Builders of car-body welding fixtures need a pneumatic power clamp that swings an arm on to sheet-metal panels, presses them together and keeps hold if the air fails. Clamps stand close together among weld spatter and grinding dust, so the works must be enclosed, with air ports and plug reached from one side. A fitter must be able to open a locked clamp without air, using hand tools.

We sell through dealers, who want standard connections and spares. We make fixture equipment with our own machining and assembly. Regular suppliers cover forgings, castings, mouldings, extrusions, plate and sheet work, springs, heat treatment, coating and electronics.

The clamp bolts to a bracket by either face: two M8 threads and two 8 H7 holes, alternating on a 45 mm square, with a 2 mm locating shoulder 8 mm beyond it. Tooling sits on a face 49.5 mm from the pivot, on M10 screws and 8 mm dowels alternating at 15 mm pitch. The shaft's other end takes existing accessories: 16 mm octagon, M6 thread.

| Need | Target |
|---|---|
| Volume | 1,500 a year |
| Works cost | €220 at most |
| Opening | 90°, in 1.2 s at most |
| Tooling | 1.5 kg, 110 mm from pivot |
| Torque through the swing, 5 bar | 20 N·m |
| Clamping torque, 5 bar | 160 N·m |
| Holding torque, air on or off | 800 N·m |
| Air | 8 bar at most, two G1/4 ports |
| Body, without shaft ends and arm | 375 × 150 × 55 mm |
| Cylinder | at least 2 mm behind both mounting faces |
| Mass with arm | 7 kg at most |
| Signals | open and closed, 24 V, four-pole M12 plug |
| Life before overhaul | 1 million cycles |

The designer's answer:

**1. Two load cases, far apart**

Air must give 20 N·m through the swing and 160 N·m at the end. The structure must hold 800 N·m, which is 800 / 0.11 = 7.3 kN at the tooling. The mechanism therefore has to multiply force near closed and carry the holding load without air.

**2. A toggle that passes centre**

A cylinder pushing straight on a 33 mm crank would need 160 / 0.033 = 4.85 kN. At 5 bar that is 9,700 mm² of piston, too much for the body, and the arm would let go when the air failed.

I choose a toggle. The rod end slides along the head, and two links of 31 mm centres turn a 33 mm lever on the shaft. When closed, the links stand square to the rod, so their thrust goes into the housing. The rod end runs 0.4 mm past centre, against the ends of its slots. At 800 N·m the links carry 24.2 kN, and 24.2 kN × 0.4 / 31 = 313 N pushes the toggle further into lock.

**3. An oval cylinder between the mounting faces**

In a 55 mm body, a cylinder set back 2 mm each side can be 51 mm thick. With 3.5 mm walls, a round bore is 44 mm and gives 760 N at 5 bar. The toggle's effective arm falls to 29.3 mm halfway through the swing. With 90 N allowed for seal drag, that leaves 19.6 N·m, which is too little.

An oval bore of 66 × 34 mm has 1,996 mm²: 998 N out and, less the 16 mm rod, 897 N back. The same sum gives 26.6 N·m closing and 23.6 N·m opening. A bore 60 mm wide would pull back with only 795 N, or 20.7 N·m, and pin friction would take that below 20. The end blocks are 42 mm thick against a 48 mm neck, so they lie 3 mm behind each mounting face.

The oval costs something: its flats bend under pressure. A 3.5 mm wall would see about 91 MPa and bulge 0.24 mm at 8 bar, so the tube's wall is 4 mm. I estimate 71 MPa and a 0.17 mm bulge, to be tested.

**4. A head built from plates**

A cast aluminium head needs tooling and hard inserts for the track. Halves milled from solid steel turn most of the block into chips. For the cost aim I stack seven laser-cut plates, with hard steel only where the rollers run:

- two outer plates, C45, 8 mm at the neck and 6 mm at the head;
- two guide plates, 6 mm wear steel of 450 HB;
- two core plates of 6 mm and a centre plate of 8 mm, all C45, cut out around the linkage.

Six turned posts and twelve countersunk M5 screws clamp the stack. Two posts also pass through reamed holes in the flange's tongues and locate the cylinder.

**5. Rollers, links and pins**

The links' thrust would wear a sliding block, so two hardened 22 mm rollers carry it. At 160 N·m each takes 2.4 kN on about 5.4 mm of track, a contact pressure of 0.418 √(2,424 × 210,000 / (5.4 × 11)) = 1,220 MPa. At 800 N·m it is about 2,700 MPa. Under a roller, 450 HB steel starts to yield at about 2,000 MPa, so the track must be harder or the contact wider.

Pins are hardened 100Cr6, 12 mm across. They run in PTFE-lined bushes that see about 200 MPa when holding, once the pins' chamfers are taken off. I allow 250 MPa.

**6. Shaft and arm**

A lever keyed to the shaft would add play, so the two are one piece of 42CrMo4. Turned from bar on its own axis, it would need an 87 mm round weighing almost 4 kg; investment casting saves most of that. It is hardened to 50 HRC and its journals are ground.

The arm sits on a 20 mm octagon. At 800 N·m, 16T/πd³ gives about 510 MPa of shear there, before the root's radius concentrates it, against roughly 800 MPa at yield. The arm is cut from 20 mm plate, and its slit hub is drawn on to the flats by an M10 screw.

Each 25 × 10 mm shaft bush sits in a cartridge pressed into a guide plate. The arm overhangs, so the bush beside it takes the most: 18.6 kN, or 75 MPa.

**7. Stops and soft arrival**

The slots' ends stop closing. A lug on the lever clears a hardened pin by 0.05 mm in lock and meets it only if the arm is pushed further. If it touched earlier, it would fight the toggle, so the tolerances must be added up against that gap before release.

Two polyamide bumpers set the opening angle. Over about the last 13 mm of opening, a spear closes the rear port's way and air leaves past a needle. Closing needs no cushion, since the toggle slows the arm.

With the M5 screw out of the head's end, a 4 mm punch drives the rod end back. From 160 N·m this takes about 600 N: the 540 N of friction and seal drag worked out in section 10, and 4,850 × 0.4 / 31 = 63 N to climb back over centre.

**8. Signals and connections**

Two M5 inductive switches look at a pad on the rod end across 0.8 mm. Both sit on one plate on the narrow back face, with the board, lamps and M12 plug, so the cassette is set on the bench and comes off with two screws. Its leads run inside the cassette and in a channel along the backs of the core plates; none crosses a moving joint. Both ports face the same way.

**9. Making and assembly**

*Making*
- Head plates and links: laser-cut, with the working holes reamed. All but the two outer plates are also ground.
- Posts, pins, rollers, cartridges: turned; pins and rollers are hardened and ground.
- Flange, end blocks, piston: milled aluminium. None of these needs a casting die.
- Tube: extruded, sawn, hard-anodised.
- Rod: bought chromed shafting, worked only at its ends and flats.
- Rod end: milled from C45 bar. Arm: laser-cut, broached and milled.
- Sensor housing: moulded in glass-filled polyamide. Its mould has two slides and is the tooling cost to watch.
- Piston seals: moulded in nitrile rubber to fit the oval.
- Bought: the other seals, lined bushes, dowels, screws, switches, plug.

*Assembly*
1. Lay a guide plate on the lower plate. Fit the bearing, stop pin, posts and core plates.
2. Build the cylinder, turning the oval piston into line before its screw is tightened.
3. Lay in a roller, long pin, link, lever shaft, cylinder and second link, each resting on the last.
4. Grease, then add the second guide plate, roller, bearing and upper plate. Drive the dowel and the spring pin, and fit the screws.
5. Fit the cassette, then the arm. Set the cushion and test.

For service, the tie rods free the rear block, tube and piston seals without opening the head.

**10. Check against the brief**

- **Volume and cost:** not costed; a costing at 1,500 a year must be set against the €220. The plate stack, milled blocks and bought shafting serve the aim.
- **Opening:** 90° by geometry. The 64.3 mm stroke at 65 mm/s takes 1.0 s; to be tested with 1.5 kg of tooling.
- **Swing torque:** to be tested both ways. I estimate that pin friction takes 11%. Closing has (998 − 90) × 0.0293 = 26.6 N·m before friction and 23.7 after it; opening has (897 − 90) × 0.0293 = 23.6 N·m before and about 21 after.
- **Clamping torque:** to be tested. With friction of 0.1, the links' 4,850 N needs 4,850 × 0.1 × (12/31 + 6/11) + 90 = 540 N at dead centre. I estimate a peak of 760 N just before it, from 998 N. Less than 5 bar clamps less.
- **Holding torque:** not shown. The track must change as in section 5, and the peak stress at the octagon's root must be worked out with its 1 mm radius and the arm's bending. Then to be tested, looking first at the track and the octagon's root.
- **Air:** two G1/4 ports on the plug's side, met; 8 bar to be proof-tested.
- **Body:** met, 337 × 132 × 48 mm with the release screw and plug, against 375 × 150 × 55 mm.
- **Cylinder set-back:** met, 3 mm against 2 mm.
- **Mass:** estimates run from 5.6 to 6.2 kg, inside the limit; to be weighed.
- **Mounting, tooling and accessory interfaces:** drawn to the brief: 45 mm square, 2 mm shoulder, tooling face at 49.5 mm with 15 mm pitch, 16 mm octagon with M6. One point is open. On the arm's side the opening hub passes 0.8 mm from the locating shoulder, so a bracket's lip there must stay on the sensor's side of the rod; the buyer must say whether his brackets allow that.
- **Standard connections and spares:** G1/4 and M12 are standard, but the oval piston seals are not; the dealers must be asked whether they accept a special spare.
- **Signals:** provided; the closed switch trips only at about dead centre, so its setting needs testing.
- **Release without air:** provided; to be tried under load.
- **Enclosure:** O-rings at the shaft and sealant between the plates close the head, and a gasket closes the sensor housing; to be tested with dust.
- **Life:** to be tested.

Neither stop is adjustable, and only clamped work preloads the toggle. Locked empty, the arm rocks by an estimated 0.6 mm at the tooling, so the fixture's clamping block must be shimmed to the work. With no air and no load, only seal drag keeps the toggle in place. Whether vibration can overcome it has to be worked out; if so, the rod end needs a detent.

design.py (build123d, millimetres) builds the pieces and their assembly, and ends with product, the parts list, where each made piece names the folder of its shop programs. Its other words: bodies: what moves as one, the first standing still; joins: how the copies of a body hold; joints: a tree, each at 0 in the pose drawn; flexible: thin and springy; stops: copies that meet at the end of a range; loops: pins that close a linkage; couples: gears, screws, belts and cables; cables: drawn only; order: each copy with the way it comes from, and how far; show: about six seconds of the product at work; stands: false if it is held, hung or bolted down; mounted: what a wall, door or bench holds; part_of: the larger machine; yearly: how many are made in a year; spec: the ratings, loads, sizes and flows of such a product; drives: what moves each axis; tools: tool points with their payload; tolerances: datums, sizes and fits that matter, by piece. Part 1 of 2:

FILE: design.py
"""Enclosed pneumatic toggle clamp, 50 mm size, with an oval cylinder and one side arm.

The rod runs along y, the shaft along z, and the closed arm points along x.
y = 0 is the face where the cylinder's flange meets the housing.
"""

import math

from build123d import *


UP = (Align.CENTER, Align.CENTER, Align.MIN)
DOWN = (Align.CENTER, Align.CENTER, Align.MAX)
DRILL_POINT = 140
LEAD_IN, EDGE_BREAK = 0.5, 0.3
SEAL_RAMP = 30  # the slope of a lead-in that a seal passes
TAP_DRILL = {3: 2.5, 5: 4.2, 6: 5, 8: 6.8, 10: 8.5}
CLEARANCE = {3: 3.4, 5: 5.5, 6: 6.6, 10: 11}

# Toggle
SHAFT_X, SHAFT_Y = 31, 115
CRANK = 33
LINK_CENTRES = SHAFT_X  # the links stand square to the rod when the arm is closed
OVER_CENTRE = 0.4  # the rod end runs this far past dead centre and locks
OPENING = 90
ARM_ANGLE = 7
PIN_BORE, PIN_PLAY = 12, 0.03
LONG_PIN, SHORT_PIN, PIN_SEAT, PIN_TIGHT = 31.4, 19.5, 7.2, 0.03
LINK_W, LINK_T = 20, 6
ROLLER_D, ROLLER_T, ROLLER_PLAY = 22, 6, 0.08  # they carry the links' thrust into the guide plates
PIN_BUSH_OD, PIN_BUSH_L = 14, 6  # wrapped bushes in links and rollers, diameters to ISO 3547; bought no longer than their seats and pressed flush
WRAPPED_TIGHT = 0.04  # a wrapped bush is this much larger than its H7 seat

# Housing: a stack of seven plates
NECK_W = 68
HEAD_FRONT, HEAD_UNDER, HEAD_END = 63.5, 92, 164
OUTER_T, STEP, STEP_Y = 8, 2, 82
GUIDE_T, CORE_T, CENTRE_T = 6, 6, 8
CORE_Z = CENTRE_T / 2 + CORE_T
GUIDE_Z = CORE_Z + GUIDE_T
NECK_Z = GUIDE_Z + OUTER_T
HEAD_Z = NECK_Z - STEP
BACK = -NECK_W / 2
HEAD_CORNERS = [(-BACK, HEAD_UNDER, 10), (HEAD_FRONT, HEAD_UNDER, 10), (HEAD_FRONT, 152, 9), (45, HEAD_END, 35), (-18.5, HEAD_END, 7), (BACK, 138, 30)]
MOUNT_X, MOUNT_Y, MOUNT_PITCH = 25, 29, 45  # side mount: two M8 and two 8 H7 holes on a 45 mm square
MOUNT_THREAD, DOWEL_D, MOUNT_CLEAR = 8, 8, 8.5
DOWEL_M6, DOWEL_SEAT, DOWEL_SLIP = 8.01, 7.98, 8.05  # an ISO 8734 pin, a hole that grips it and one that slips over it
MOUNT_TAPPED = [(MOUNT_X, MOUNT_Y), (MOUNT_X - MOUNT_PITCH, MOUNT_Y + MOUNT_PITCH)]
MOUNT_DOWELS = [(MOUNT_X - MOUNT_PITCH, MOUNT_Y), (MOUNT_X, MOUNT_Y + MOUNT_PITCH)]
TONGUE_POSTS = [(-MOUNT_X, 9.5), (MOUNT_X, 9.5)]
NECK_POST = (MOUNT_X, MOUNT_Y + MOUNT_PITCH / 2)
HEAD_POSTS = [(-22.5, 139.5), (52.5, 146), (52.5, 105)]
POSTS = [*TONGUE_POSTS, NECK_POST, *HEAD_POSTS]
POST_D, POST_HOLE, POST_L, POST_THREAD, POST_TAPPED = 10, 10.2, 31.6, 5, 12
POST_FIT = POST_D + 0.03  # reamed in the tongues and the guide plates, so that these two posts dowel the cylinder to the head
SINK_D, SINK_UNDER = 11.8, 0.3  # for ISO 10642 M5, whose head lies under the face
STACK_DOWEL, STACK_DOWEL_L = (MOUNT_X - MOUNT_PITCH, MOUNT_Y + MOUNT_PITCH / 2), 45
SPRING_PIN, SPRING_PIN_L = (-24, 114), 40
GAUGE_HOLE = (SHAFT_X, SHAFT_Y + CRANK)  # over the lever's pin when closed; plugged after setting
GAUGE_D, PLUG_D, PLUG_L = 6, 8.04, OUTER_T - STEP  # the plug seats on the guide plate
STOP_PIN, STOP_PIN_L = (SHAFT_X + 22.5, SHAFT_Y + 5), 30  # pressed into both guide plates, as their second dowel
TONGUE_L, ROOM_W, ROOM_END = 19, 28, 159.5
ROOM_CORNERS = [(-ROOM_W / 2, ROOM_END, 6), (43, ROOM_END, 10), (43, 143, 6), (58.5, 128, 8), (58.5, SHAFT_Y, 3), (48, SHAFT_Y, 1), (48, 98, 15.5), (ROOM_W / 2, 98, 6)]
SLOT_START, SLOT_R = 71, 6  # the rollers' track
RELEASE_THREAD = 5  # with its screw out, a 4 mm punch or a long M5 screw drives the locked toggle back without air

# Shaft and its bearings
JOURNAL_D, JOURNAL_END, SHAFT_HOLE = 25, 23, 25.4
JOURNAL_PLAY, JOURNAL_ROOT = 0.05, 0.5
FREE_OCTAGON, FREE_ROOT, SHAFT_END = 16, 3, 41.5
ARM_OCTAGON, ARM_ROOT, OCTAGON_PLAY = 20, 1, 0.04  # the arm's end carries the whole holding torque
SHAFT_ENDS = {1: (FREE_OCTAGON, FREE_ROOT), -1: (ARM_OCTAGON - OCTAGON_PLAY, ARM_ROOT)}
END_THREAD, END_TAPPED, END_DRILLED = 6, 12.5, 16
LEVER_T, HUB_R, EYE_R = 7.6, 16, 10.5
LUG_REACH, LUG_H, LUG_GAP = 25, 6, 0.05  # the lug clears its pin as the toggle locks, and only stops the arm's overtravel
LUG_FACE = STOP_PIN[1] - SHAFT_Y + DOWEL_M6 / 2 + LUG_GAP
OVERTRAVEL = math.degrees(LUG_GAP / (STOP_PIN[0] - SHAFT_X))
CARTRIDGE_BORE, CARTRIDGE_TIGHT, CARTRIDGE_SINK = 32, 0.03, 3
CARTRIDGE_SEAT = CARTRIDGE_BORE + 0.1  # in the outer plate
CARTRIDGE_Z = LEVER_T / 2 + 0.1
CARTRIDGE_L = GUIDE_Z + CARTRIDGE_SINK - CARTRIDGE_Z
THRUST_BORE, THRUST_T = 25.6, 2.5  # the cartridge's lip, which guides the lever and stops the bush
BEARING_OD, BEARING_L = 28, 10  # a wrapped bush to ISO 3547
SHAFT_CORD = 2  # the O-ring lies between the bush and the outer plate

# Arm
ARM_T, ARM_OFFSET, ARM_TOP, ARM_REACH = 20, 49.5, 76.5, 151
ARM_HUB_R, ARM_KNEE, ARM_HEEL, ARM_FACE_START, ARM_FACE_STOCK = 18, 28, 4, 44, 0.8
ARM_EAR, ARM_SLIT, SOCKET_LEAD = 28.5, 1.5, 1.1  # the hub is slit through its ear
PINCH_THREAD, PINCH_X, PINCH_SEAT, PINCH_SEAT_D = 10, -19, 17.5, 17  # the screw that draws the hub on to the shaft's flats
ARM_FIRST_HOLE, ARM_PITCH, ARM_SCREW_HOLE = 65, 15, 10.2
ARM_DOWEL_HOLES = [ARM_FIRST_HOLE + 2 * ARM_PITCH * k for k in range(3)]
ARM_SCREW_HOLES = [x + ARM_PITCH for x in ARM_DOWEL_HOLES]
ARM_DOWEL_L, ARM_DOWEL_OUT = 40, 28
ARM_CAP_D, ARM_CAP_T = 24, 4
END_WASHER_D, END_WASHER_T = 14, 1.5

# Rod end and piston rod
ROD_END_W, ROD_END_T, ROD_END_TAIL = 20, 19, 38
PRONG_BEHIND, PRONG_ROOT = 12, 1
LINK_Z, ROLLER_Z = (LEVER_T / 2 + CORE_Z) / 2, GUIDE_Z - ROLLER_T / 2 - 0.05
FLAG_L, FLAG_OUT, FLAG_BEHIND, FLAG_R = 6, 13, 25, 3.5  # the pad that the switches see
ROD_D, ROD_THREAD, ROD_PITCH, ROD_TAP_DRILL = 16, 12, 1.25, 10.8
ROD_STUD, RELIEF_W, RELIEF_D, ROD_BEVEL_L, ROD_BEVEL_D = 16, 3, 10.2, 3, 13.8
ROD_SOCKET, ROD_SOCKET_PLAY, ROD_RING_DEEP = 8, 0.06, 2.5  # the rod's plain end lets the piston be turned into line before its screw is tightened
CORD, CORD_GROOVE_W, CORD_GROOVE_DEEP = 1.5, 2, 1.2  # the O-rings in the piston and on the cushion needle
ROD_END_TAPPED, ROD_END_DRILLED = 18, 21
FLATS, FLATS_L, FLATS_BEHIND = 14, 10, 10

# Cylinder: an oval bore with 2% more area than a 50 mm round one, so that the rod's side also swings the arm
BLOCK_W, BLOCK_T = 82, 42
FLANGE_L, FRONT_L, TUBE_L, REAR_L = 10, 31, 97, 31
TONGUE_W, TONGUE_T, TONGUE_H = (NECK_W - ROOM_W) / 2, 2 * CORE_Z + 0.04, TONGUE_L - 0.4  # the guide plates pinch the tongues
TONGUES = [(way * (ROOM_W + TONGUE_W) / 2, 0) for way in (1, -1)]
TUBE_FLAT, TUBE_OUTER = 32, 42
BORE, TUBE_LEAD = 34, 0.8  # at 8 bar the flats bend at 71 MPa and bulge 0.17
TUBE_Y = -FLANGE_L - FRONT_L
REAR_Y = TUBE_Y - TUBE_L
TIE_D, TIE_THREAD_L = 5, 12
TIES = [(sx * 35.5, sy * 15) for sx, sy in ((1, 1), (-1, 1), (-1, -1), (1, -1))]
NOTCH, NOTCH_DEEP, NOTCH_R = 12, 7.5, 3.5
TIE_START, TIE_L = -0.5, 167.5
PORT_D, PORT_PITCH, PORT_DRILL, PORT_TAPPED, PORT_DRILLED = 13.16, 1.337, 11.8, 11, 15  # G1/4 to ISO 228
FRONT_PORT, REAR_PORT = 19, 18  # from each block's face nearest the head; round each lies the 19 mm flat of ISO 16030, for the fitting's seal
PASSAGE_D, ROD_ROOM = 7, 19
SPIGOT_L, SPIGOT_PLAY = 5.5, 0.2
TUBE_CORD, TUBE_GROOVE_W, TUBE_GROOVE_DEEP, TUBE_RING_Z = 2, 2.6, 1.5, 3
BUSH_D, BUSH_L, BUSH_SEAT, BUSH_PLAY, ROD_PLAY = 28, 15.8, 8, 0.04, 0.06
ROD_SEAL_OD, ROD_SEAL_H, ROD_SEAL_GROOVE, ROD_SEAL_LEAD, SEAL_LIP = 24, 5, 5.5, 0.6, 0.25
WIPER_OD, WIPER_H = 22, 4
PISTON_L, PISTON_PLAY, PISTON_GAP = 20, 0.8, 0.6
CUP_W, CUP_H, CUP_HEEL, CUP_GROOVE_W, CUP_LIP, PISTON_LAND = 4, 4, 1.4, 4.5, 0.35, 2
BAND_W, BAND_T, BAND_GAP = 4, 1.5, 0.1
BUMPERS, BUMPER_D, BUMPER_PLAY, BUMPER_SINK = [(-23.5, 0), (23.5, 0)], 14, 0.3, 3
BUMPER_SINK_D, BUMPER_TAPPED, BUMPER_DRILLED = 7.4, 7.5, 10  # for ISO 10642 M3

# Air cushion: for the last 13 mm of opening a spear shuts the rear port's way, and the air leaves past a needle
SPEAR_D, SPEAR_L, SPEAR_SINK, SPEAR_PLAY, SPEAR_LEAD = 16, 20, 2, 0.15, 1
SPEAR_HEAD_ROOM, SPEAR_HEAD_DEEP = 11, 13  # for ISO 4762 M6
CUSHION_MOUTH, CUSHION_LAND, CUSHION_BORE, CUSHION_DEEP = 21.5, 2, 17, 26.5
CUSHION_SEAL_OD, CUSHION_SEAL_H = 24, 7
NEEDLE_AT, NEEDLE_BORE, NEEDLE_SINK = (-7, -6), 8, 1  # on the rear block's port face
NEEDLE_BORE_DEEP, NEEDLE_TAPPED, NEEDLE_DRILLED, NEEDLE_SEAT_D, NEEDLE_SEAT_DEEP = 8, 18, 26, 3, 38
NEEDLE_L, NEEDLE_PLAY, NEEDLE_HEAD_L, NEEDLE_SLOT_W, NEEDLE_SLOT_DEEP = 27, 0.1, 6, 1, 1.2
NEEDLE_THREAD, NEEDLE_PITCH, NEEDLE_THREAD_END, NEEDLE_RELIEF_D, NEEDLE_RELIEF_W = 5, 0.5, 15, 4.2, 2
NEEDLE_STEM, NEEDLE_TIP, NEEDLE_CONE = 3.6, 2, 4
BLEED_D, BLEED_X = 2, -17

# Sensor cassette; its own x runs along the rod, its own y downward and its own z away from the housing
BACK_PLATE_L, BACK_PLATE_W, BACK_PLATE_T = 133, 44, 3
BACK_SCREWS, BACK_TAPPED, BACK_DRILLED = [(82, 0), (106, 0)], 8, 10.5  # beside the sensor housing, so that the cassette comes off whole
M3_HEAD_D, M3_SINK_D = 6.72, 6.9  # ISO 10642
SWITCHES = [60, 126]  # open and closed; the pad's edge comes to the closed switch's axis only at dead centre
SWITCH_D, SWITCH_PITCH, SWITCH_L, SWITCH_GAP = 5, 0.5, 15, 0.8  # set to a gauge and locked while the cassette is on the bench
HOLDER_W, HOLDER_L, HOLDER_H, HOLDER_GAP, HOLDER_WEB = 8, 19, 8, 6, 3.5
HOLDER_SCREWS = [(0, -6.5), (0, 6.5)]
SWITCH_NOTCH_W, SWITCH_NOTCH_DEEP = 10, 11
WINDOW_SIZE = (12, 4.5)  # over the open switch, for both leads
CHANNEL_DEEP, SCREW_LAND = 2.5, 4  # the closed switch's lead runs in a channel, round the land that takes the plate's screws
CASE_START, CASE_END, CASE_WALL, CASE_R, CASE_EDGE, DRAFT = 16, 70, 2, 3, 0.7, 1
CASE_COVE, COVE_BACK = CASE_WALL / 2, 2.4  # the radius in every inside corner, and behind it as much as the step has room for
BASE_H, BODY_H, EAR_H, SHELF_H, SHELF_R = 6, 9.5, 12, 30, 10
GASKET_T, GASKET_GAP, GASKET_W = 1.5, 1, 3  # closed-cell foam; the standoffs set the gap
STANDOFF_D, STANDOFF_EDGE, STANDOFF_ROOM = 4.2, 6, 4.6  # self-clinching M3
BODY_START, BODY_TOP, SHELF_START, BOSS = 40, -16, 34, 10.5
CASE_SCREWS = [(CASE_END - BOSS / 2, STANDOFF_EDGE - BACK_PLATE_W / 2), (CASE_START + BOSS / 2, BACK_PLATE_W / 2 - STANDOFF_EDGE)]
ELBOW_START, ELBOW_L, ELBOW_W, ELBOW_H, ELBOW_R = 49.5, 18, 22, 20, 8
ELBOW_SCREW, PLUG_AXIS = (5, 4), 10.5  # from the elbow's near face and its foot
LEAD_HOLE_D, LEAD_HOLE_X = 6, 62  # through the shelf's wall, against which the elbow's screw squeezes the O-ring
PAD_START, PAD_END, PAD_TOP, PAD_DEEP, PAD_FLARE = 50, 66.5, 26, 0.6, 65  # the elbow's seat on that wall has no draft, and slopes off into it
ELBOW_RING_D, ELBOW_CORD, ELBOW_RING_DEEP, ELBOW_RING_SEAT, M12_RING_SEAT = 7, 1, 0.75, 9.2, 10.6
M12_TAIL_D, M12_TAIL_PITCH, M12_TAIL_L, M12_TAPPED, M12_DRILLED = 8, 1, 9, 10.5, 15
M12_D, M12_L, CAP_L = 12, 16, 12.5  # plug to IEC 61076-2-101, A-coded
INSERT_D, INSERT_L = 4, 6
INSERT_X, INSERT_Z, WEB_T = ELBOW_START + ELBOW_SCREW[0], BODY_H + ELBOW_SCREW[1], INSERT_D + 2 * CASE_WALL
BOARD_AT, BOARD_L, BOARD_W, BOARD_T, BOARD_LIFT = (35, -2), 30, 26, 1, 1
BOARD_HOLES, BOARD_HOLE_D = [(-11, -9), (-11, 9)], 3.2
LAMPS, LAMP_D = [(-4, k * 5) for k in (-1, 0, 1)], 3  # on the board
SOCKETS = {"open": (11.5, -7.5), "plug": (11.5, 0.5), "closed": (11.5, 8.5)}  # on the board


def crank_pin(angle):
    """Where the lever's pin stands with the arm that far open."""
    return SHAFT_X - CRANK * math.sin(math.radians(angle)), SHAFT_Y + CRANK * math.cos(math.radians(angle))


def slider_pin(angle):
    """The y of the rod end's pin with the arm that far open."""
    x, y = crank_pin(angle)
    return y - math.sqrt(LINK_CENTRES**2 - x**2)


def link_angle(angle, pin_y):
    """The links' angle from x, with the arm that far open and the rod end's pin at that y."""
    x, y = crank_pin(angle)
    return math.degrees(math.atan2(y - pin_y, x))


PIN_Y, PIN_OPEN, PIN_CLOSED = slider_pin(ARM_ANGLE), slider_pin(OPENING), slider_pin(0) + OVER_CENTRE
STROKE = PIN_CLOSED - PIN_OPEN
SLOT_END = PIN_CLOSED + ROLLER_D / 2
ROD_L = PIN_CLOSED - ROD_END_TAIL - (TUBE_Y - SPIGOT_L - PISTON_GAP)  # from the piston's face to the rod end
PISTON_Y = PIN_Y - ROD_END_TAIL - ROD_L
BUMPER_L = round(TUBE_L - 2 * SPIGOT_L - PISTON_GAP - PISTON_L - STROKE + BUMPER_SINK, 2)
LINK_ANGLE = link_angle(ARM_ANGLE, PIN_Y)
MID = JOURNAL_END + ARM_T + ARM_CAP_T + END_THREAD


def outline(corners):
    """A polygon of (x, y, radius) corners, counter-clockwise."""
    with BuildSketch() as sketch:
        Polygon(*[(x, y) for x, y, _ in corners], align=None)
        for x, y, radius in corners:
            if radius:
                fillet(sketch.vertices().sort_by_distance((x, y, 0))[0], radius)
    return sketch.sketch


def oval(height):
    """The cylinder's section at that height across its flats."""
    with BuildSketch() as sketch:
        SlotCenterToCenter(TUBE_FLAT, height)
    return sketch.sketch


def oval_ring(section):
    """A section in (radius, z), led round the cylinder's oval."""
    with BuildPart() as ring:
        for turn in (0, 180):
            face = Rot(0, 0, turn) * Pos(TUBE_FLAT / 2, 0) * Plane.YZ.location * section
            revolve(face, Axis((Rot(0, 0, turn) * Pos(TUBE_FLAT / 2, 0)).position, (0, 0, -1)), 180)
            extrude(face, amount=-TUBE_FLAT)
    return ring.part


def blind_hole(thread, core, tapped, drilled):
    """A tapped or drilled hole down from z = 0, ending in the drill's point."""
    with BuildPart() as hole:
        Cylinder(thread / 2, tapped, align=DOWN)
        Cylinder(core / 2, drilled, align=DOWN)
        with Locations((0, 0, -drilled)):
            Cone(0, core / 2, core / 2 / math.tan(math.radians(DRILL_POINT / 2)), align=DOWN)
    return hole.part


def ramp(size):
    """The length of a seal's lead-in that opens by that much a side."""
    return size / math.tan(math.radians(SEAL_RAMP))


def rims(part, radius, z):
    """The round edges of that radius at that height."""
    return [e for e in part.edges().filter_by(GeomType.CIRCLE) if abs(e.radius - radius) < 1e-3 and abs(e.arc_center.Z - z) < 1e-3 and abs(e.normal().Z) > 0.99]


def housing_outline(foot_stock=0):
    return outline([(BACK, -foot_stock, 0), (-BACK, -foot_stock, 0), *HEAD_CORNERS])


def core_outline(land):
    """The housing's outline round the linkage's room, open toward the cylinder; notched for the switches, with a channel between them that a land may break."""
    deep, shallow, out, half, (near, far) = BACK + SWITCH_NOTCH_DEEP, BACK + CHANNEL_DEEP, BACK - 1, SWITCH_NOTCH_W / 2, SWITCHES
    first, last = BACK_SCREWS[0][0] - SCREW_LAND, BACK_SCREWS[-1][0] + SCREW_LAND
    round_land = [(shallow, first, 1), (out, first, 0), (out, last, 0), (shallow, last, 1)] if land else []
    with BuildSketch() as sketch:
        add(outline([(BACK, TONGUE_L, 0), (-ROOM_W / 2, TONGUE_L, 1), *ROOM_CORNERS, (ROOM_W / 2, TONGUE_L, 1), (-BACK, TONGUE_L, 0), *HEAD_CORNERS]))
        add(outline([(out - 1, near - half, 0), (deep, near - half, 1), (deep, near + half, 1), (shallow, near + half, 2), *round_land,
                     (shallow, far - half, 2), (deep, far - half, 1), (deep, far + half, 1), (out - 1, far + half, 0)]), mode=Mode.SUBTRACT)
    return sketch.sketch


def guide_slot(stock=0):
    """The rollers run on its back wall, the track, and its far end stops the closing stroke."""
    back, front, start, end = stock - ROLLER_D / 2, ROLLER_D / 2 + ROLLER_PLAY - stock, SLOT_START + stock, SLOT_END - stock
    return outline([(x, y, SLOT_R) for x, y in ((back, start), (front, start), (front, end), (back, end))])


def make_upper_plate():
    with BuildPart() as plate:
        extrude(housing_outline(), amount=OUTER_T)
        with Locations((0, STEP_Y, OUTER_T)):  # the step is the side mount's shoulder
            Box(2 * HEAD_END, HEAD_END, STEP, align=(Align.CENTER, Align.MIN, Align.MAX), mode=Mode.SUBTRACT)
        with Locations(*[(x, y, OUTER_T - STEP * (y > STEP_Y)) for x, y in POSTS]):
            CounterSinkHole(CLEARANCE[POST_THREAD] / 2, SINK_D / 2, counter_sink_angle=90)
        with Locations(*MOUNT_TAPPED):
            Hole(MOUNT_THREAD / 2)
        with Locations(*MOUNT_DOWELS, SPRING_PIN, GAUGE_HOLE):
            Hole(DOWEL_D / 2)
        with Locations(STACK_DOWEL):
            Hole(DOWEL_SEAT / 2)
        with Locations((SHAFT_X, SHAFT_Y)):
            Hole(SHAFT_HOLE / 2)
            Cylinder(CARTRIDGE_SEAT / 2, CARTRIDGE_SINK, align=UP, mode=Mode.SUBTRACT)
        chamfer(rims(plate, SHAFT_HOLE / 2, OUTER_T - STEP), LEAD_IN)
        chamfer(rims(plate, CARTRIDGE_SEAT / 2, 0), EDGE_BREAK)
    return plate.part


def make_lower_plate():
    with BuildPart() as plate:
        add(mirror(make_upper_plate(), Plane.XY, mode=Mode.PRIVATE))
    return plate.part


def make_guide_plate():
    with BuildPart() as plate:
        extrude(housing_outline(), amount=GUIDE_T)
        extrude(guide_slot(), amount=GUIDE_T, mode=Mode.SUBTRACT)
        for places, d in ((TONGUE_POSTS, POST_FIT), ([STACK_DOWEL, STOP_PIN], DOWEL_SEAT), ([SPRING_PIN], DOWEL_D), ([(SHAFT_X, SHAFT_Y)], CARTRIDGE_BORE)):
            with Locations(*places):
                Hole(d / 2)
        chamfer([e for face in plate.faces().filter_by(Axis.Z) for wire in face.inner_wires() for e in wire.edges()], EDGE_BREAK)
        for places, d in (([NECK_POST, *HEAD_POSTS], POST_HOLE), ([*MOUNT_TAPPED, *MOUNT_DOWELS], MOUNT_CLEAR), ([GAUGE_HOLE], GAUGE_D)):
            with Locations(*places):
                Hole(d / 2)
    return plate.part


def make_core_plate(thickness=CORE_T, land=False):
    with BuildPart() as plate:
        extrude(core_outline(land), amount=thickness)
        with Locations(NECK_POST, *HEAD_POSTS):
            Hole(POST_HOLE / 2)
        with Locations(*MOUNT_TAPPED, *MOUNT_DOWELS):
            Hole(MOUNT_CLEAR / 2)
        with Locations(SPRING_PIN):
            Hole(DOWEL_D / 2)
        with Locations(STACK_DOWEL):
            Hole(DOWEL_SLIP / 2)
    return plate.part


def make_centre_plate():
    with BuildPart() as plate:
        add(make_core_plate(CENTRE_T, land=True))
        with Locations(*[Location((BACK, y, CENTRE_T / 2), (0, -90, 0)) for y in SWITCHES]):
            Cylinder(CLEARANCE[SWITCH_D] / 2, (NECK_W - ROOM_W) / 2, align=DOWN, mode=Mode.SUBTRACT)
        with Locations(Location((0, HEAD_END, CENTRE_T / 2), (-90, 0, 0))):
            Cylinder(RELEASE_THREAD / 2, HEAD_END - ROOM_END, align=DOWN, mode=Mode.SUBTRACT)
        with Locations(*[Location((BACK, y, CENTRE_T / 2), (0, -90, 0)) for y, _ in BACK_SCREWS]):
            add(blind_hole(3, TAP_DRILL[3], BACK_TAPPED, BACK_DRILLED), mode=Mode.SUBTRACT)
    return plate.part


def make_pin(d, length):
    with BuildPart() as pin:
        Cylinder(d / 2, length)
        chamfer(pin.edges().filter_by(GeomType.CIRCLE), LEAD_IN)
    return pin.part


def make_post():
    with BuildPart() as post:
        add(make_pin(POST_D, POST_L))
        Hole(TAP_DRILL[POST_THREAD] / 2)
        with Locations(*[(0, 0, way * (POST_L - POST_TAPPED) / 2) for way in (1, -1)]):
            Cylinder(POST_THREAD / 2, POST_TAPPED, mode=Mode.SUBTRACT)
    return post.part


def make_gauge_plug():
    return make_pin(PLUG_D, PLUG_L)


def make_long_pin():
    return make_pin(PIN_BORE - PIN_PLAY, LONG_PIN)


def make_short_pin():
    """Its middle is pressed into the lever, and the links turn on its ends."""
    with BuildPart() as pin:
        add(make_pin(PIN_BORE - PIN_PLAY, SHORT_PIN))
        Cylinder((PIN_BORE + PIN_TIGHT) / 2, PIN_SEAT)
    return pin.part


def make_bearing_cartridge():
    """z = 0 is the face toward the lever."""
    radius = (CARTRIDGE_BORE + CARTRIDGE_TIGHT) / 2
    with BuildPart() as cartridge:
        Cylinder(radius, CARTRIDGE_L, align=UP)
        with Locations((0, 0, CARTRIDGE_L)):
            CounterBoreHole(THRUST_BORE / 2, BEARING_OD / 2, CARTRIDGE_L - THRUST_T)
        chamfer(rims(cartridge, radius, 0) + rims(cartridge, radius, CARTRIDGE_L) + rims(cartridge, THRUST_BORE / 2, 0), LEAD_IN)
        chamfer(rims(cartridge, BEARING_OD / 2, CARTRIDGE_L), EDGE_BREAK)
    return cartridge.part


def lever_outline():
    """Hub, eye and stop lug; the closed lever points along y."""
    lean = math.asin((HUB_R - EYE_R) / CRANK)
    flank = [(HUB_R * math.cos(lean), HUB_R * math.sin(lean)), (EYE_R * math.cos(lean), CRANK + EYE_R * math.sin(lean))]
    with BuildSketch() as sketch:
        Circle(HUB_R)
        with Locations((0, CRANK)):
            Circle(EYE_R)
        Polygon(*flank, *[(-x, y) for x, y in flank[::-1]], align=None)
        add(outline([(0, LUG_FACE, 0), (LUG_REACH, LUG_FACE, 1), (LUG_REACH - 3, LUG_FACE + LUG_H, 3), (0, CRANK - 3, 0)]))
        fillet([v for v in sketch.vertices() if EYE_R < v.X < HUB_R and LUG_FACE - 1 < v.Y < CRANK - 3], 3)
    return sketch.sketch


def octagon(flats):
    with BuildSketch() as sketch:
        RegularPolygon(flats / 2, 8, major_radius=False, rotation=22.5)
    return sketch.sketch


def make_lever_shaft():
    radius = (JOURNAL_D - JOURNAL_PLAY) / 2
    with BuildPart() as shaft:
        Cylinder(radius, 2 * JOURNAL_END)
        chamfer(shaft.edges().filter_by(GeomType.CIRCLE), LEAD_IN)
        extrude(lever_outline(), amount=LEVER_T / 2, both=True)
        fillet(rims(shaft, radius, LEVER_T / 2) + rims(shaft, radius, -LEVER_T / 2), JOURNAL_ROOT)
        for way, (flats, root) in SHAFT_ENDS.items():
            extrude(octagon(flats), amount=way * SHAFT_END)
            fillet([e for e in shaft.edges().filter_by(GeomType.LINE) if abs(e.center().Z - way * JOURNAL_END) < 1e-3], root)
        chamfer(shaft.edges().group_by(Axis.Z)[0] + shaft.edges().group_by(Axis.Z)[-1], LEAD_IN)
        with Locations((0, CRANK)):
            Hole(PIN_BORE / 2)
        chamfer(rims(shaft, PIN_BORE / 2, LEVER_T / 2), LEAD_IN)
        with Locations(Pos(0, 0, SHAFT_END), Pos(0, 0, -SHAFT_END) * Rot(180, 0, 0)):
            add(blind_hole(END_THREAD, TAP_DRILL[END_THREAD], END_TAPPED, END_DRILLED), mode=Mode.SUBTRACT)
    return shaft.part


def link_outline():
    with BuildSketch() as sketch:
        with Locations((LINK_CENTRES / 2, 0)):
            SlotCenterToCenter(LINK_CENTRES, LINK_W)
    return sketch.sketch


def make_link():
    """Its edges are chamfered, so that it rides over those of the guide slot."""
    with BuildPart() as link:
        extrude(link_outline(), amount=LINK_T)
        chamfer(link.edges().group_by(Axis.Z)[0] + link.edges().group_by(Axis.Z)[-1], LEAD_IN)
        with Locations((0, 0, LINK_T), (LINK_CENTRES, 0, LINK_T)):
            CounterSinkHole(PIN_BUSH_OD / 2, PIN_BUSH_OD / 2 + EDGE_BREAK, counter_sink_angle=90)
    return link.part


def make_roller():
    with BuildPart() as roller:
        Cylinder(ROLLER_D / 2, ROLLER_T)
        Hole(PIN_BUSH_OD / 2)
        chamfer(roller.edges().filter_by(GeomType.CIRCLE), EDGE_BREAK)
    return roller.part


def rod_end_outline(root=FLAG_R):
    """The eye, the shank and the pad, whose flanks have that radius; the pin lies at the origin."""
    half, near, far = ROD_END_W / 2, FLAG_L / 2 - FLAG_BEHIND, -FLAG_L / 2 - FLAG_BEHIND
    with BuildSketch() as sketch:
        Circle(half)
        Polygon((-half, -ROD_END_TAIL), (half, -ROD_END_TAIL), (half, 0), (-half, 0), align=None)
        with Locations((-half, -FLAG_BEHIND)):
            Rectangle(FLAG_OUT - half, FLAG_L + 2 * root, align=(Align.MAX, Align.CENTER))
        with Locations((-half - root, near + root), (-half - root, far - root)):
            Circle(root, mode=Mode.SUBTRACT)
    return sketch.sketch


def make_rod_end():
    """One prong, as thick as the lever, stands between the links."""
    beside = outline([(-PRONG_BEHIND, LEVER_T / 2, PRONG_ROOT), (ROD_END_W, LEVER_T / 2, 0), (ROD_END_W, ROD_END_T, 0), (-PRONG_BEHIND, ROD_END_T, 0)])
    with BuildPart() as end:
        extrude(rod_end_outline(), amount=ROD_END_T / 2, both=True)
        for turn in (0, 180):
            extrude(Rot(0, turn, 0) * Plane.YZ.location * beside, amount=ROD_END_W, both=True, mode=Mode.SUBTRACT)
        Hole(PIN_BORE / 2)
        chamfer(rims(end, PIN_BORE / 2, LEVER_T / 2) + rims(end, PIN_BORE / 2, -LEVER_T / 2), EDGE_BREAK)
        with Locations(Location((0, -ROD_END_TAIL, 0), (90, 0, 0))):
            add(blind_hole(ROD_THREAD, ROD_TAP_DRILL, ROD_END_TAPPED, ROD_END_DRILLED), mode=Mode.SUBTRACT)
    return end.part


def make_piston_rod():
    """z = 0 lies in the piston's face; the end in the piston is bevelled to pass the seals."""
    plain = [(0, -ROD_SOCKET), (ROD_BEVEL_D / 2, -ROD_SOCKET), (ROD_D / 2, ROD_BEVEL_L - ROD_SOCKET)]
    stud = [(ROD_D / 2, -LEAD_IN), (ROD_D / 2 - LEAD_IN, 0), (RELIEF_D / 2, 0), (RELIEF_D / 2, RELIEF_W), (ROD_THREAD / 2, RELIEF_W), (ROD_THREAD / 2, ROD_STUD - 1), (ROD_THREAD / 2 - 1, ROD_STUD), (0, ROD_STUD)]
    with BuildPart() as rod:
        with BuildSketch(Plane.XZ):
            Polygon(*plain, *[(r, ROD_L + z) for r, z in stud], align=None)
        revolve(axis=Axis.Z)
        with Locations(Location((0, 0, -ROD_SOCKET), (180, 0, 0))):
            add(blind_hole(END_THREAD, TAP_DRILL[END_THREAD], END_TAPPED, END_DRILLED), mode=Mode.SUBTRACT)
        with Locations(*[(way * (FLATS + ROD_D) / 2, 0, ROD_L - FLATS_BEHIND) for way in (1, -1)]):  # spanner flats
            Box(ROD_D, ROD_D, FLATS_L, mode=Mode.SUBTRACT)
    return rod.part


def make_piston():
    """z = 0 is the face toward the rod."""
    socket, spear_seat = ROD_D + ROD_SOCKET_PLAY, SPEAR_D + SPEAR_PLAY
    with BuildPart() as piston:
        extrude(oval(BORE - PISTON_PLAY), amount=-PISTON_L)
        for top, width, deep in piston_grooves():
            extrude(Pos(0, 0, top) * (oval(BORE) - oval(BORE - 2 * deep)), amount=-width, mode=Mode.SUBTRACT)
        CounterBoreHole(CLEARANCE[END_THREAD] / 2, socket / 2, ROD_SOCKET)
        with Locations((0, 0, -ROD_RING_DEEP)):
            Cylinder(ROD_D / 2 + CORD_GROOVE_DEEP, CORD_GROOVE_W, mode=Mode.SUBTRACT)
        with Locations((0, 0, -PISTON_L)):
            Cylinder(spear_seat / 2, SPEAR_SINK, align=UP, mode=Mode.SUBTRACT)
        chamfer(rims(piston, socket / 2, 0), LEAD_IN)
        chamfer(rims(piston, spear_seat / 2, -PISTON_L), EDGE_BREAK)
        chamfer(piston.faces().sort_by(Axis.Z)[0].outer_wire().edges() + piston.faces().sort_by(Axis.Z)[-1].outer_wire().edges(), LEAD_IN)
    return piston.part


def piston_grooves():
    """Top, width and depth under the bore: a cup seal, the wear band, a cup seal."""
    return [(-PISTON_LAND, CUP_GROOVE_W, CUP_W), ((BAND_W - PISTON_L) / 2, BAND_W, BAND_T + BAND_GAP), (PISTON_LAND + CUP_GROOVE_W - PISTON_L, CUP_GROOVE_W, CUP_W)]


def cup_section():
    """Up the outer lip, through the hollow and down the inner lip, as (radius, z)."""
    inner, outer = BORE / 2 - CUP_W, BORE / 2
    outside, inside = [[(outer - 0.2, 0), (outer - 0.2, CUP_HEEL), (outer + lip, CUP_H - 0.6), (outer - 0.1, CUP_H), (outer - 0.6, CUP_H), (outer - 1.2, CUP_HEEL)] for lip in (CUP_LIP, SEAL_LIP)]
    return [(r, z, 0) for r, z in outside] + [(inner + outer - r, z, 0) for r, z in inside[::-1]]


def make_piston_seal():
    """An oval U-cup: its heel lies on z = 0 and its lips stand into the groove's floor and the bore."""
    with BuildPart() as seal:
        add(oval_ring(outline(cup_section())))
    return seal.part


def make_cushion_spear():
    """z = 0 lies in the piston's rear face; the piston's screw holds it."""
    radius, floor = SPEAR_D / 2, SPEAR_HEAD_DEEP - SPEAR_L
    outside = [(radius - SPEAR_LEAD, -SPEAR_L), (radius, ramp(SPEAR_LEAD) - SPEAR_L), (radius, SPEAR_SINK - LEAD_IN), (radius - LEAD_IN, SPEAR_SINK)]
    inside = [(CLEARANCE[END_THREAD] / 2, SPEAR_SINK), (CLEARANCE[END_THREAD] / 2, floor), (SPEAR_HEAD_ROOM / 2, floor), (SPEAR_HEAD_ROOM / 2, -SPEAR_L)]
    with BuildPart() as spear:
        with BuildSketch(Plane.XZ):
            Polygon(*outside, *inside, align=None)
        revolve(axis=Axis.Z)
    return spear.part


def make_cushion_needle():
    """z = 0 is the top of its head; its O-ring keeps the setting."""
    head = (NEEDLE_BORE - NEEDLE_PLAY) / 2
    with BuildPart() as needle:
        Cylinder(head, NEEDLE_HEAD_L, align=DOWN)
        chamfer(needle.edges().filter_by(GeomType.CIRCLE), EDGE_BREAK)
        with Locations((0, 0, -NEEDLE_HEAD_L / 2)):
            Cylinder(head, CORD_GROOVE_W, mode=Mode.SUBTRACT)
            Cylinder(NEEDLE_BORE / 2 - CORD_GROOVE_DEEP, CORD_GROOVE_W)
        Cylinder(NEEDLE_RELIEF_D / 2, NEEDLE_THREAD_END, align=DOWN)
        with Locations((0, 0, -NEEDLE_THREAD_END)):
            Cylinder(NEEDLE_THREAD / 2, NEEDLE_THREAD_END - NEEDLE_HEAD_L - NEEDLE_RELIEF_W, align=UP)
        chamfer(rims(needle, NEEDLE_THREAD / 2, -NEEDLE_THREAD_END), (NEEDLE_THREAD - NEEDLE_STEM) / 2)
        Cylinder(NEEDLE_STEM / 2, NEEDLE_L - NEEDLE_CONE, align=DOWN)
        with Locations((0, 0, -NEEDLE_L)):
            Cone(NEEDLE_TIP / 2, NEEDLE_STEM / 2, NEEDLE_CONE, align=UP)
        Box(NEEDLE_BORE, NEEDLE_SLOT_W, NEEDLE_SLOT_DEEP, align=DOWN, mode=Mode.SUBTRACT)
    return needle.part


def make_tube():
    with BuildPart() as tube:
        extrude(oval(TUBE_OUTER) - oval(BORE), amount=-TUBE_L)
        for end in (0, -1):
            face = tube.faces().sort_by(Axis.Z)[end]
            chamfer(face.inner_wires()[0].edges(), TUBE_LEAD, ramp(TUBE_LEAD), reference=face)
    return tube.part


def spigot():
    """What enters the tube, with the groove for its O-ring; it stands on z = 0."""
    with BuildPart() as part:
        extrude(oval(BORE - SPIGOT_PLAY), amount=SPIGOT_L)
        chamfer(part.edges().group_by(Axis.Z)[-1], LEAD_IN)
        extrude(Pos(0, 0, TUBE_RING_Z) * (oval(BORE) - oval(BORE - 2 * TUBE_GROOVE_DEEP)), amount=TUBE_GROOVE_W / 2, both=True, mode=Mode.SUBTRACT)
    return part.part


def make_flange():
    """z = 0 is the face toward the housing."""
    with BuildPart() as flange:
        Box(BLOCK_W, BLOCK_T, FLANGE_L, align=DOWN)
        with Locations(*TONGUES):  # two tongues stand in for the core plates
            Box(TONGUE_W, TONGUE_T, TONGUE_H, align=UP)
        with Locations(*[Location((x, TONGUE_T / 2, y), (-90, 0, 0)) for x, y in TONGUE_POSTS]):
            CounterSinkHole(POST_FIT / 2, POST_FIT / 2 + LEAD_IN, counter_sink_angle=90)
        with Locations(Location((0, 0, -FLANGE_L), (180, 0, 0))):
            CounterBoreHole(ROD_ROOM / 2, BUSH_D / 2, BUSH_SEAT, FLANGE_L)
        with Locations(*TIES):
            Hole(TIE_D / 2)
        chamfer(rims(flange, BUSH_D / 2, -FLANGE_L), LEAD_IN)
    return flange.part


def make_front_block():
    """z = 0 is the face toward the flange."""
    with BuildPart() as block:
        Box(BLOCK_W, BLOCK_T, FRONT_L, align=DOWN)
        chamfer(block.edges().group_by(Axis.Z)[-1], EDGE_BREAK)
        add(Pos(0, 0, -FRONT_L) * Rot(180, 0, 0) * spigot())
        CounterBoreHole(ROD_ROOM / 2, BUSH_D / 2, BUSH_SEAT)
        Cylinder(ROD_SEAL_OD / 2, BUSH_SEAT + ROD_SEAL_GROOVE, align=DOWN, mode=Mode.SUBTRACT)
        with Locations((0, 0, -BUSH_SEAT)):
            Cone(ROD_SEAL_OD / 2, ROD_SEAL_OD / 2 + ROD_SEAL_LEAD, ramp(ROD_SEAL_LEAD), align=DOWN, mode=Mode.SUBTRACT)
        chamfer(rims(block, BUSH_D / 2, 0), LEAD_IN)
        with Locations(*TIES):
            Hole(CLEARANCE[TIE_D] / 2)
        with Locations(Location((-BLOCK_W / 2, 0, -FRONT_PORT), (0, -90, 0))):
            add(blind_hole(PORT_D, PORT_DRILL, PORT_TAPPED, PORT_DRILLED), mode=Mode.SUBTRACT)
            Cylinder(PASSAGE_D / 2, BLOCK_W / 2, align=DOWN, mode=Mode.SUBTRACT)
    return block.part


def make_rear_block():
    """z = 0 is the face toward the tube."""
    with BuildPart() as block:
        Box(BLOCK_W, BLOCK_T, REAR_L, align=DOWN)
        add(spigot())
        with BuildSketch(Plane.XY.offset(-REAR_L)):  # corner pockets for the nuts
            with GridLocations(BLOCK_W, BLOCK_T, 2, 2):
                RectangleRounded(2 * NOTCH, 2 * NOTCH, NOTCH_R)
        extrude(amount=NOTCH_DEEP, mode=Mode.SUBTRACT)
        with Locations(*TIES):
            Hole(CLEARANCE[TIE_D] / 2)
        with Locations(*[(x, y, SPIGOT_L - BUMPER_SINK) for x, y in BUMPERS]):
            Cylinder(BUMPER_D / 2, BUMPER_SINK, align=UP, mode=Mode.SUBTRACT)
            add(blind_hole(3, TAP_DRILL[3], BUMPER_TAPPED, BUMPER_DRILLED), mode=Mode.SUBTRACT)
        with Locations((0, 0, SPIGOT_L)):
            add(blind_hole(CUSHION_MOUTH, CUSHION_BORE, CUSHION_LAND, CUSHION_DEEP), mode=Mode.SUBTRACT)
        with Locations((0, 0, SPIGOT_L - CUSHION_LAND)):
            Cylinder(CUSHION_SEAL_OD / 2, CUSHION_SEAL_H, align=DOWN, mode=Mode.SUBTRACT)
        chamfer(rims(block, CUSHION_MOUTH / 2, SPIGOT_L), LEAD_IN)
        with Locations(Location((-BLOCK_W / 2, 0, -REAR_PORT), (0, -90, 0))):
            add(blind_hole(PORT_D, PORT_DRILL, PORT_TAPPED, PORT_DRILLED), mode=Mode.SUBTRACT)
            Cylinder(PASSAGE_D / 2, BLOCK_W / 2, align=DOWN, mode=Mode.SUBTRACT)
        with Locations(Location((-BLOCK_W / 2, *NEEDLE_AT), (0, -90, 0))):
            CounterSinkHole(NEEDLE_BORE / 2, NEEDLE_BORE / 2 + EDGE_BREAK, NEEDLE_BORE_DEEP, counter_sink_angle=2 * SEAL_RAMP)
            add(blind_hole(NEEDLE_THREAD, NEEDLE_THREAD - NEEDLE_PITCH, NEEDLE_TAPPED, NEEDLE_DRILLED), mode=Mode.SUBTRACT)
            add(blind_hole(NEEDLE_SEAT_D, NEEDLE_SEAT_D, NEEDLE_DRILLED, NEEDLE_SEAT_DEEP), mode=Mode.SUBTRACT)
        with Locations((BLEED_X, *NEEDLE_AT)):
            Cylinder(BLEED_D / 2, SPIGOT_L - NEEDLE_AT[1], align=UP, mode=Mode.SUBTRACT)
    return block.part


def make_rod_bush():
    """It centres the flange on the front block, keeps the rod seal in and carries the wiper."""
    radius = (BUSH_D - BUSH_PLAY) / 2
    with BuildPart() as bush:
        Cylinder(radius, BUSH_L, align=DOWN)
        CounterBoreHole((ROD_D + ROD_PLAY) / 2, WIPER_OD / 2, WIPER_H)
        chamfer(rims(bush, radius, 0) + rims(bush, radius, -BUSH_L), LEAD_IN)
    return bush.part


def make_bumper():
    with BuildPart() as bumper:
        add(make_pin(BUMPER_D - BUMPER_PLAY, BUMPER_L))
        with Locations((0, 0, BUMPER_L / 2)):
            CounterSinkHole(CLEARANCE[3] / 2, BUMPER_SINK_D / 2, counter_sink_angle=90)
    return bumper.part


def make_tie_rod():
    return make_pin(TIE_D, TIE_L)


def arm_outline():
    """The closed arm about the shaft, with stock on the face that carries the tooling."""
    face, hub, throat = ARM_OFFSET - ARM_FACE_STOCK, ARM_HUB_R, PINCH_X + PINCH_SEAT_D / 2 + 2
    return outline([(-ARM_EAR, -hub, 4), (hub - 2, -hub, hub - 2), (ARM_KNEE, face, 10), (ARM_REACH, face, 0), (ARM_REACH, ARM_TOP, 0), (ARM_HEEL, ARM_TOP, 20), (throat, hub, 2), (-ARM_EAR, hub, 0)])

def make_arm():
    with BuildPart() as arm:
        extrude(arm_outline(), amount=-ARM_T)
        extrude(octagon(ARM_OCTAGON), amount=-ARM_T, mode=Mode.SUBTRACT)
        chamfer(arm.faces().sort_by(Axis.Z)[-1].inner_wires()[0].edges(), SOCKET_LEAD)
        Box(ARM_EAR, ARM_SLIT, ARM_T, align=(Align.MAX, Align.CENTER, Align.MAX), mode=Mode.SUBTRACT)
        with Locations(Location((PINCH_X, PINCH_SEAT, -ARM_T / 2), (-90, 0, 0))):
            Cylinder(PINCH_SEAT_D / 2, ARM_HUB_R - PINCH_SEAT, align=UP, mode=Mode.SUBTRACT)
            Cylinder(CLEARANCE[PINCH_THREAD] / 2, PINCH_SEAT, align=DOWN, mode=Mode.SUBTRACT)
            Cylinder(PINCH_THREAD / 2, PINCH_SEAT + ARM_HUB_R, align=DOWN, mode=Mode.SUBTRACT)
        with Locations((ARM_FACE_START, ARM_OFFSET)):
            Box(ARM_REACH, ARM_T, ARM_T, align=(Align.MIN, Align.MAX, Align.MAX), mode=Mode.SUBTRACT)
        for row, d in ((ARM_DOWEL_HOLES, DOWEL_SEAT), (ARM_SCREW_HOLES, ARM_SCREW_HOLE)):
            with Locations(*[Location((x, ARM_OFFSET, -ARM_T / 2), (90, 0, 0)) for x in row]):
                CounterSinkHole(d / 2, d / 2 + EDGE_BREAK, ARM_TOP - ARM_OFFSET + 1, counter_sink_angle=90)
    return arm.part


def make_arm_cap():
    with BuildPart() as cap:
        add(make_pin(ARM_CAP_D, ARM_CAP_T))
        Hole(CLEARANCE[END_THREAD] / 2)
    return cap.part


def on_board(spots):
    return [(BOARD_AT[0] + x, BOARD_AT[1] + y) for x, y in spots]


def holder_screws():
    return [(along + x, y) for along in SWITCHES for x, y in HOLDER_SCREWS]


def make_switch_holder():
    """A bridge on the back of the sensor plate, which lies on z = 0; the leads run through under it."""
    with BuildPart() as holder:
        Box(HOLDER_W, HOLDER_L, HOLDER_H, align=DOWN)
        Box(HOLDER_W, HOLDER_GAP, HOLDER_H - HOLDER_WEB, align=DOWN, mode=Mode.SUBTRACT)
        Hole(SWITCH_D / 2)
        with Locations(*HOLDER_SCREWS):
            Hole(3 / 2)
    return holder.part


def back_plate_outline():
    with BuildSketch() as sketch:
        Rectangle(BACK_PLATE_L, BACK_PLATE_W, align=(Align.MIN, Align.CENTER))
        with Locations((SWITCHES[0], 0)):
            RectangleRounded(*WINDOW_SIZE, 1.5, mode=Mode.SUBTRACT)
    return sketch.sketch


def make_sensor_plate():
    with BuildPart() as plate:
        extrude(back_plate_outline(), amount=BACK_PLATE_T)
        with Locations(*[(x, y, BACK_PLATE_T) for x, y in (*BACK_SCREWS, *holder_screws())]):
            CounterSinkHole(CLEARANCE[3] / 2, M3_SINK_D / 2, counter_sink_angle=90)
        with Locations(*CASE_SCREWS, *on_board(BOARD_HOLES)):
            Hole(STANDOFF_D / 2)
    return plate.part


def gasket_corners():
    """The outline under the housing's rim, and the window inside the rim and the two bosses."""
    half = BACK_PLATE_W / 2
    x0, x1, y, pad = CASE_START + GASKET_W, CASE_END - GASKET_W, half - GASKET_W, half - BOSS
    window = [(x0, -y), (CASE_END - BOSS, -y), (CASE_END - BOSS, -pad), (x1, -pad), (x1, y), (CASE_START + BOSS, y), (CASE_START + BOSS, pad), (x0, pad)]
    return [(x, y, CASE_R) for x, y in ((CASE_START, -half), (CASE_END, -half), (CASE_END, half), (CASE_START, half))], [(x, y, 2) for x, y in window]


def make_sensor_gasket():
    outside, window = gasket_corners()
    with BuildPart() as gasket:
        extrude(outline(outside) - outline(window), amount=GASKET_T)
        with Locations(*CASE_SCREWS):
            Hole(STANDOFF_D / 2)
    return gasket.part


def creases(part, inside):
    """The sharp edges above z = 0: the inside corners, or the outside ones."""
    normals = {}
    for face in part.faces():
        for edge in face.edges():
            normals.setdefault(edge, []).append(face.normal_at(edge @ 0.5))
    splits = {edge: pair[0] - pair[-1] for edge, pair in normals.items() if (edge @ 0.5).Z > 0.01}
    return [edge for edge, split in splits.items() if split.length > 0.1 and part.is_inside(edge @ 0.5 + 0.05 * split) == inside]


def drafted(x0, x1, y0, y1, height, radius=0, edge=0):
    """A block on z = 0 that narrows upward by the mould's draft, with those radii on its upright and its top edges."""
    with BuildPart() as block:
        with Locations((x0, y0)):
            Box(x1 - x0, y1 - y0, height, align=Align.MIN)
        draft(block.faces().filter_by(Axis.Z, reverse=True), Plane.XY, DRAFT)
        if radius:
            fillet(block.edges().group_by(Axis.Z)[1], radius)
        if edge:
            fillet(block.edges().group_by(Axis.Z)[-1], edge)
    return block.part


def shelf_block(wall, past=0):
    """The shelf that carries the elbow; with a wall, the room inside it. It runs on that far past the housing's sides."""
    face = ELBOW_W / 2 - BODY_H * math.tan(math.radians(DRAFT))
    with BuildPart() as shelf:
        add(drafted(SHELF_START + wall, CASE_END - wall + past, face + wall, BACK_PLATE_W / 2 - wall + past, SHELF_H - wall))
        fillet(shelf.edges().group_by(Axis.Z)[-1].filter_by(Axis.Y), SHELF_R - wall)
    return shelf.part


def case_body():
    """Shelf, base, body and ear of the sensor housing: blended into each other, then trimmed to its sides."""
    half, past = BACK_PLATE_W / 2, 0.5
    with BuildPart() as body:
        add(shelf_block(0, past))
        fillet(creases(body.part, inside=False), CASE_R)
        add(drafted(CASE_START - BOSS, CASE_END + BOSS, -half - BOSS, half + BOSS, BASE_H))
        add(drafted(BODY_START, CASE_END + BOSS / 2, BODY_TOP, half - BOSS / 2, BODY_H, CASE_R, CASE_EDGE))
        add(drafted(CASE_END - BOSS, CASE_END + past, -half - past, BOSS - half, EAR_H, CASE_R))
        fillet(creases(body.part, inside=True), CASE_COVE)
        add(drafted(CASE_START, CASE_END, -half, half, SHELF_H + 1, CASE_R), mode=Mode.INTERSECT)
        fillet(creases(body.part, inside=False), CASE_EDGE)
    return body.part


def case_room():
    """The inside of the sensor housing, less its two corner bosses and the web that takes the elbow's screw."""
    half, end = BACK_PLATE_W / 2, CASE_END - CASE_WALL
    with BuildPart() as room:
        add(shelf_block(CASE_WALL))
        add(drafted(CASE_START + CASE_WALL, end, CASE_WALL - half, half - CASE_WALL, BASE_H - CASE_WALL))
        add(drafted(BODY_START + CASE_WALL, end, BODY_TOP + CASE_WALL, half - CASE_WALL, BODY_H - CASE_WALL))
        fillet(creases(room.part, inside=True), COVE_BACK)
        for x, y in CASE_SCREWS:
            with BuildSketch():
                with Locations((x + math.copysign(BOSS, x - BODY_START) / 2, y + math.copysign(BOSS, y) / 2)):
                    RectangleRounded(2 * BOSS - 1, 2 * BOSS - 1, CASE_R)
            extrude(amount=BODY_H, taper=-DRAFT, mode=Mode.SUBTRACT)
        with BuildSketch(Plane.XY.offset(BODY_H)):
            with Locations((INSERT_X, half - BOSS / 2)):
                Rectangle(WEB_T, BOSS)
        extrude(amount=SHELF_H - BODY_H, taper=-DRAFT / 2, mode=Mode.SUBTRACT)
        fillet(creases(room.part, inside=False), CASE_COVE)
    return room.part


def web_hollows():
    """The hole for the insert and the pocket beside it; both open to the underside, so that neither enters the sealed room."""
    half, low, high = BACK_PLATE_W / 2, INSERT_Z + WEB_T / 2, SHELF_H - CASE_WALL
    with BuildPart() as hollows:
        with Locations(Location((INSERT_X, half, INSERT_Z), (90, 0, 0))):
            Cylinder(INSERT_D / 2, half - ELBOW_W / 2, align=UP)
        with BuildSketch(Plane.XZ.offset(-half)):
            with Locations((INSERT_X, (low + high) / 2)):
                RectangleRounded(INSERT_D, high - low, 1.5 * CASE_COVE)
        pocket = extrude(amount=half - ELBOW_W / 2 - CASE_WALL, taper=DRAFT)
        fillet(pocket.faces().sort_by(Axis.Y)[0].edges(), CASE_COVE)
    return hollows.part


def elbow_seat(foot):
    """The flat that the elbow bears on, from that height upward."""
    return Plane.XZ.offset(-ELBOW_W / 2) * outline([(PAD_START, foot, 0), (PAD_END, foot, 0), (PAD_END, PAD_TOP, 5), (PAD_START, PAD_TOP, 2)])


def lead_hole():
    """The way for the plug's lead, through the shelf's wall."""
    with BuildPart() as hole:
        with Locations(Location((LEAD_HOLE_X, ELBOW_W / 2, BODY_H + PLUG_AXIS), (-90, 0, 0))):
            Cylinder(LEAD_HOLE_D / 2, 2 * CASE_WALL, align=UP)
    return hole.part


def make_sensor_housing():
    with BuildPart() as case:
        add(case_body())
        extrude(elbow_seat(BASE_H), amount=-PAD_DEEP, taper=-PAD_FLARE)
        add(case_room(), mode=Mode.SUBTRACT)
        with Locations(*CASE_SCREWS):
            Cone(STANDOFF_ROOM / 2, STANDOFF_ROOM / 2 + EAR_H * math.tan(math.radians(DRAFT)), EAR_H, align=UP, mode=Mode.SUBTRACT)
        add(lead_hole(), mode=Mode.SUBTRACT)
        with Locations(*on_board(LAMPS)):
            Hole(LAMP_D / 2)
        add(web_hollows(), mode=Mode.SUBTRACT)
    return case.part


def make_elbow():
    """x = 0 is the face for the plug and z = 0 the foot."""
    with BuildPart() as elbow:
        Box(ELBOW_L, ELBOW_W, ELBOW_H, align=(Align.MIN, Align.CENTER, Align.MIN))
        fillet(elbow.edges().filter_by(Axis.Y).group_by(Axis.X)[-1].sort_by(Axis.Z)[0], ELBOW_R)
        with BuildSketch(Plane.YZ):  # a bevel clears the radius at the foot of the housing's shelf
            Polygon((ELBOW_W / 2 - CASE_COVE, 0), (ELBOW_W / 2, 0), (ELBOW_W / 2, CASE_COVE), align=None)
        extrude(amount=ELBOW_L, mode=Mode.SUBTRACT)
        with Locations(Location((0, 0, PLUG_AXIS), (0, -90, 0))):
            add(blind_hole(M12_TAIL_D, M12_TAIL_D - M12_TAIL_PITCH, M12_TAPPED, M12_DRILLED), mode=Mode.SUBTRACT)
            Cylinder(M12_RING_SEAT / 2, ELBOW_RING_DEEP, align=DOWN, mode=Mode.SUBTRACT)
        with Locations(Location((LEAD_HOLE_X - ELBOW_START, ELBOW_W / 2, PLUG_AXIS), (-90, 0, 0))):
            add(blind_hole(LEAD_HOLE_D, LEAD_HOLE_D, 1, ELBOW_W / 2), mode=Mode.SUBTRACT)
            Cylinder(ELBOW_RING_SEAT / 2, ELBOW_RING_DEEP, align=DOWN, mode=Mode.SUBTRACT)
        with Locations(Location((ELBOW_SCREW[0], 0, ELBOW_SCREW[1]), (90, 0, 0))):
            Hole(CLEARANCE[3] / 2)
    return elbow.part


def make_sensor_board():
    with BuildPart() as board:
        with BuildSketch():
            Rectangle(BOARD_L, BOARD_W)
            with Locations(*BOARD_HOLES):
                Circle(BOARD_HOLE_D / 2, mode=Mode.SUBTRACT)
        extrude(amount=BOARD_T)
    return board.part


# Bought parts


def make_screw(d, length, head_d, head_h, key, head="cap"):
    """A socket screw with a cap, button or countersunk head; the shank points to -z."""
    with BuildPart() as screw:
        Cylinder(d / 2, length, align=DOWN)
        chamfer(rims(screw, d / 2, -length), d / 10)
        if head == "countersunk":
            Cone(d / 2, head_d / 2, (head_d - d) / 2, align=DOWN)
        else:
            Cylinder(head_d / 2, head_h, align=UP)
            fillet(rims(screw, head_d / 2, head_h), head_h * (0.8 if head == "button" else 0.1))
        with BuildSketch(Plane.XY.offset(head_h)):
            RegularPolygon(key / 2, 6, major_radius=False)
        extrude(amount=-0.45 * d, mode=Mode.SUBTRACT)
    return screw.part


def make_ring(bore, outside, thickness):
    with BuildPart() as ring:
        Cylinder(outside / 2, thickness, align=UP)
        Hole(bore / 2)
    return ring.part


def make_nut(d, flats, height):
    with BuildPart() as nut:
        Cylinder(0.58 * flats, height, align=UP)
        chamfer(nut.edges().filter_by(GeomType.CIRCLE), 0.08 * flats)
        with BuildSketch():
            RegularPolygon(flats / 2, 6, major_radius=False)
        extrude(amount=height, mode=Mode.INTERSECT)
        Hole(d / 2)
    return nut.part


def make_dowel(length):
    """Its lead lies on z = 0."""
    with BuildPart() as pin:
        Cylinder(DOWEL_M6 / 2, length, align=UP)
        fillet(rims(pin, DOWEL_M6 / 2, length), 0.6)
        chamfer(rims(pin, DOWEL_M6 / 2, 0), LEAD_IN)
    return pin.part


def make_spring_pin():
    wall = 1.5
    with BuildPart() as pin:
        with Locations((0, 0, -SPRING_PIN_L / 2)):
            Cylinder(DOWEL_D / 2, SPRING_PIN_L)
            chamfer(pin.edges().filter_by(GeomType.CIRCLE), 1.8, 0.5 * wall)
            Cylinder(DOWEL_D / 2 - wall, SPRING_PIN_L, mode=Mode.SUBTRACT)
        with Locations((0, -DOWEL_D / 2, -SPRING_PIN_L / 2)):
            Box(0.96, DOWEL_D, SPRING_PIN_L, mode=Mode.SUBTRACT)
    return pin.part


def make_wrapped_bush(bore, outside, length):
    """Rolled from lined strip."""
    with BuildPart() as bush:
        Cylinder((outside + WRAPPED_TIGHT) / 2, length)
        chamfer(bush.edges().filter_by(GeomType.CIRCLE), EDGE_BREAK)
        Hole(bore / 2)
        chamfer(rims(bush, bore / 2, length / 2) + rims(bush, bore / 2, -length / 2), 0.2)
        Box(0.2, 2 * outside, length, align=(Align.CENTER, Align.MAX, Align.CENTER), mode=Mode.SUBTRACT)  # its joint, away from the load
    return bush.part


def make_o_ring(bore, cord):
    with BuildPart() as ring:
        Torus((bore + cord) / 2, cord / 2)
    return ring.part
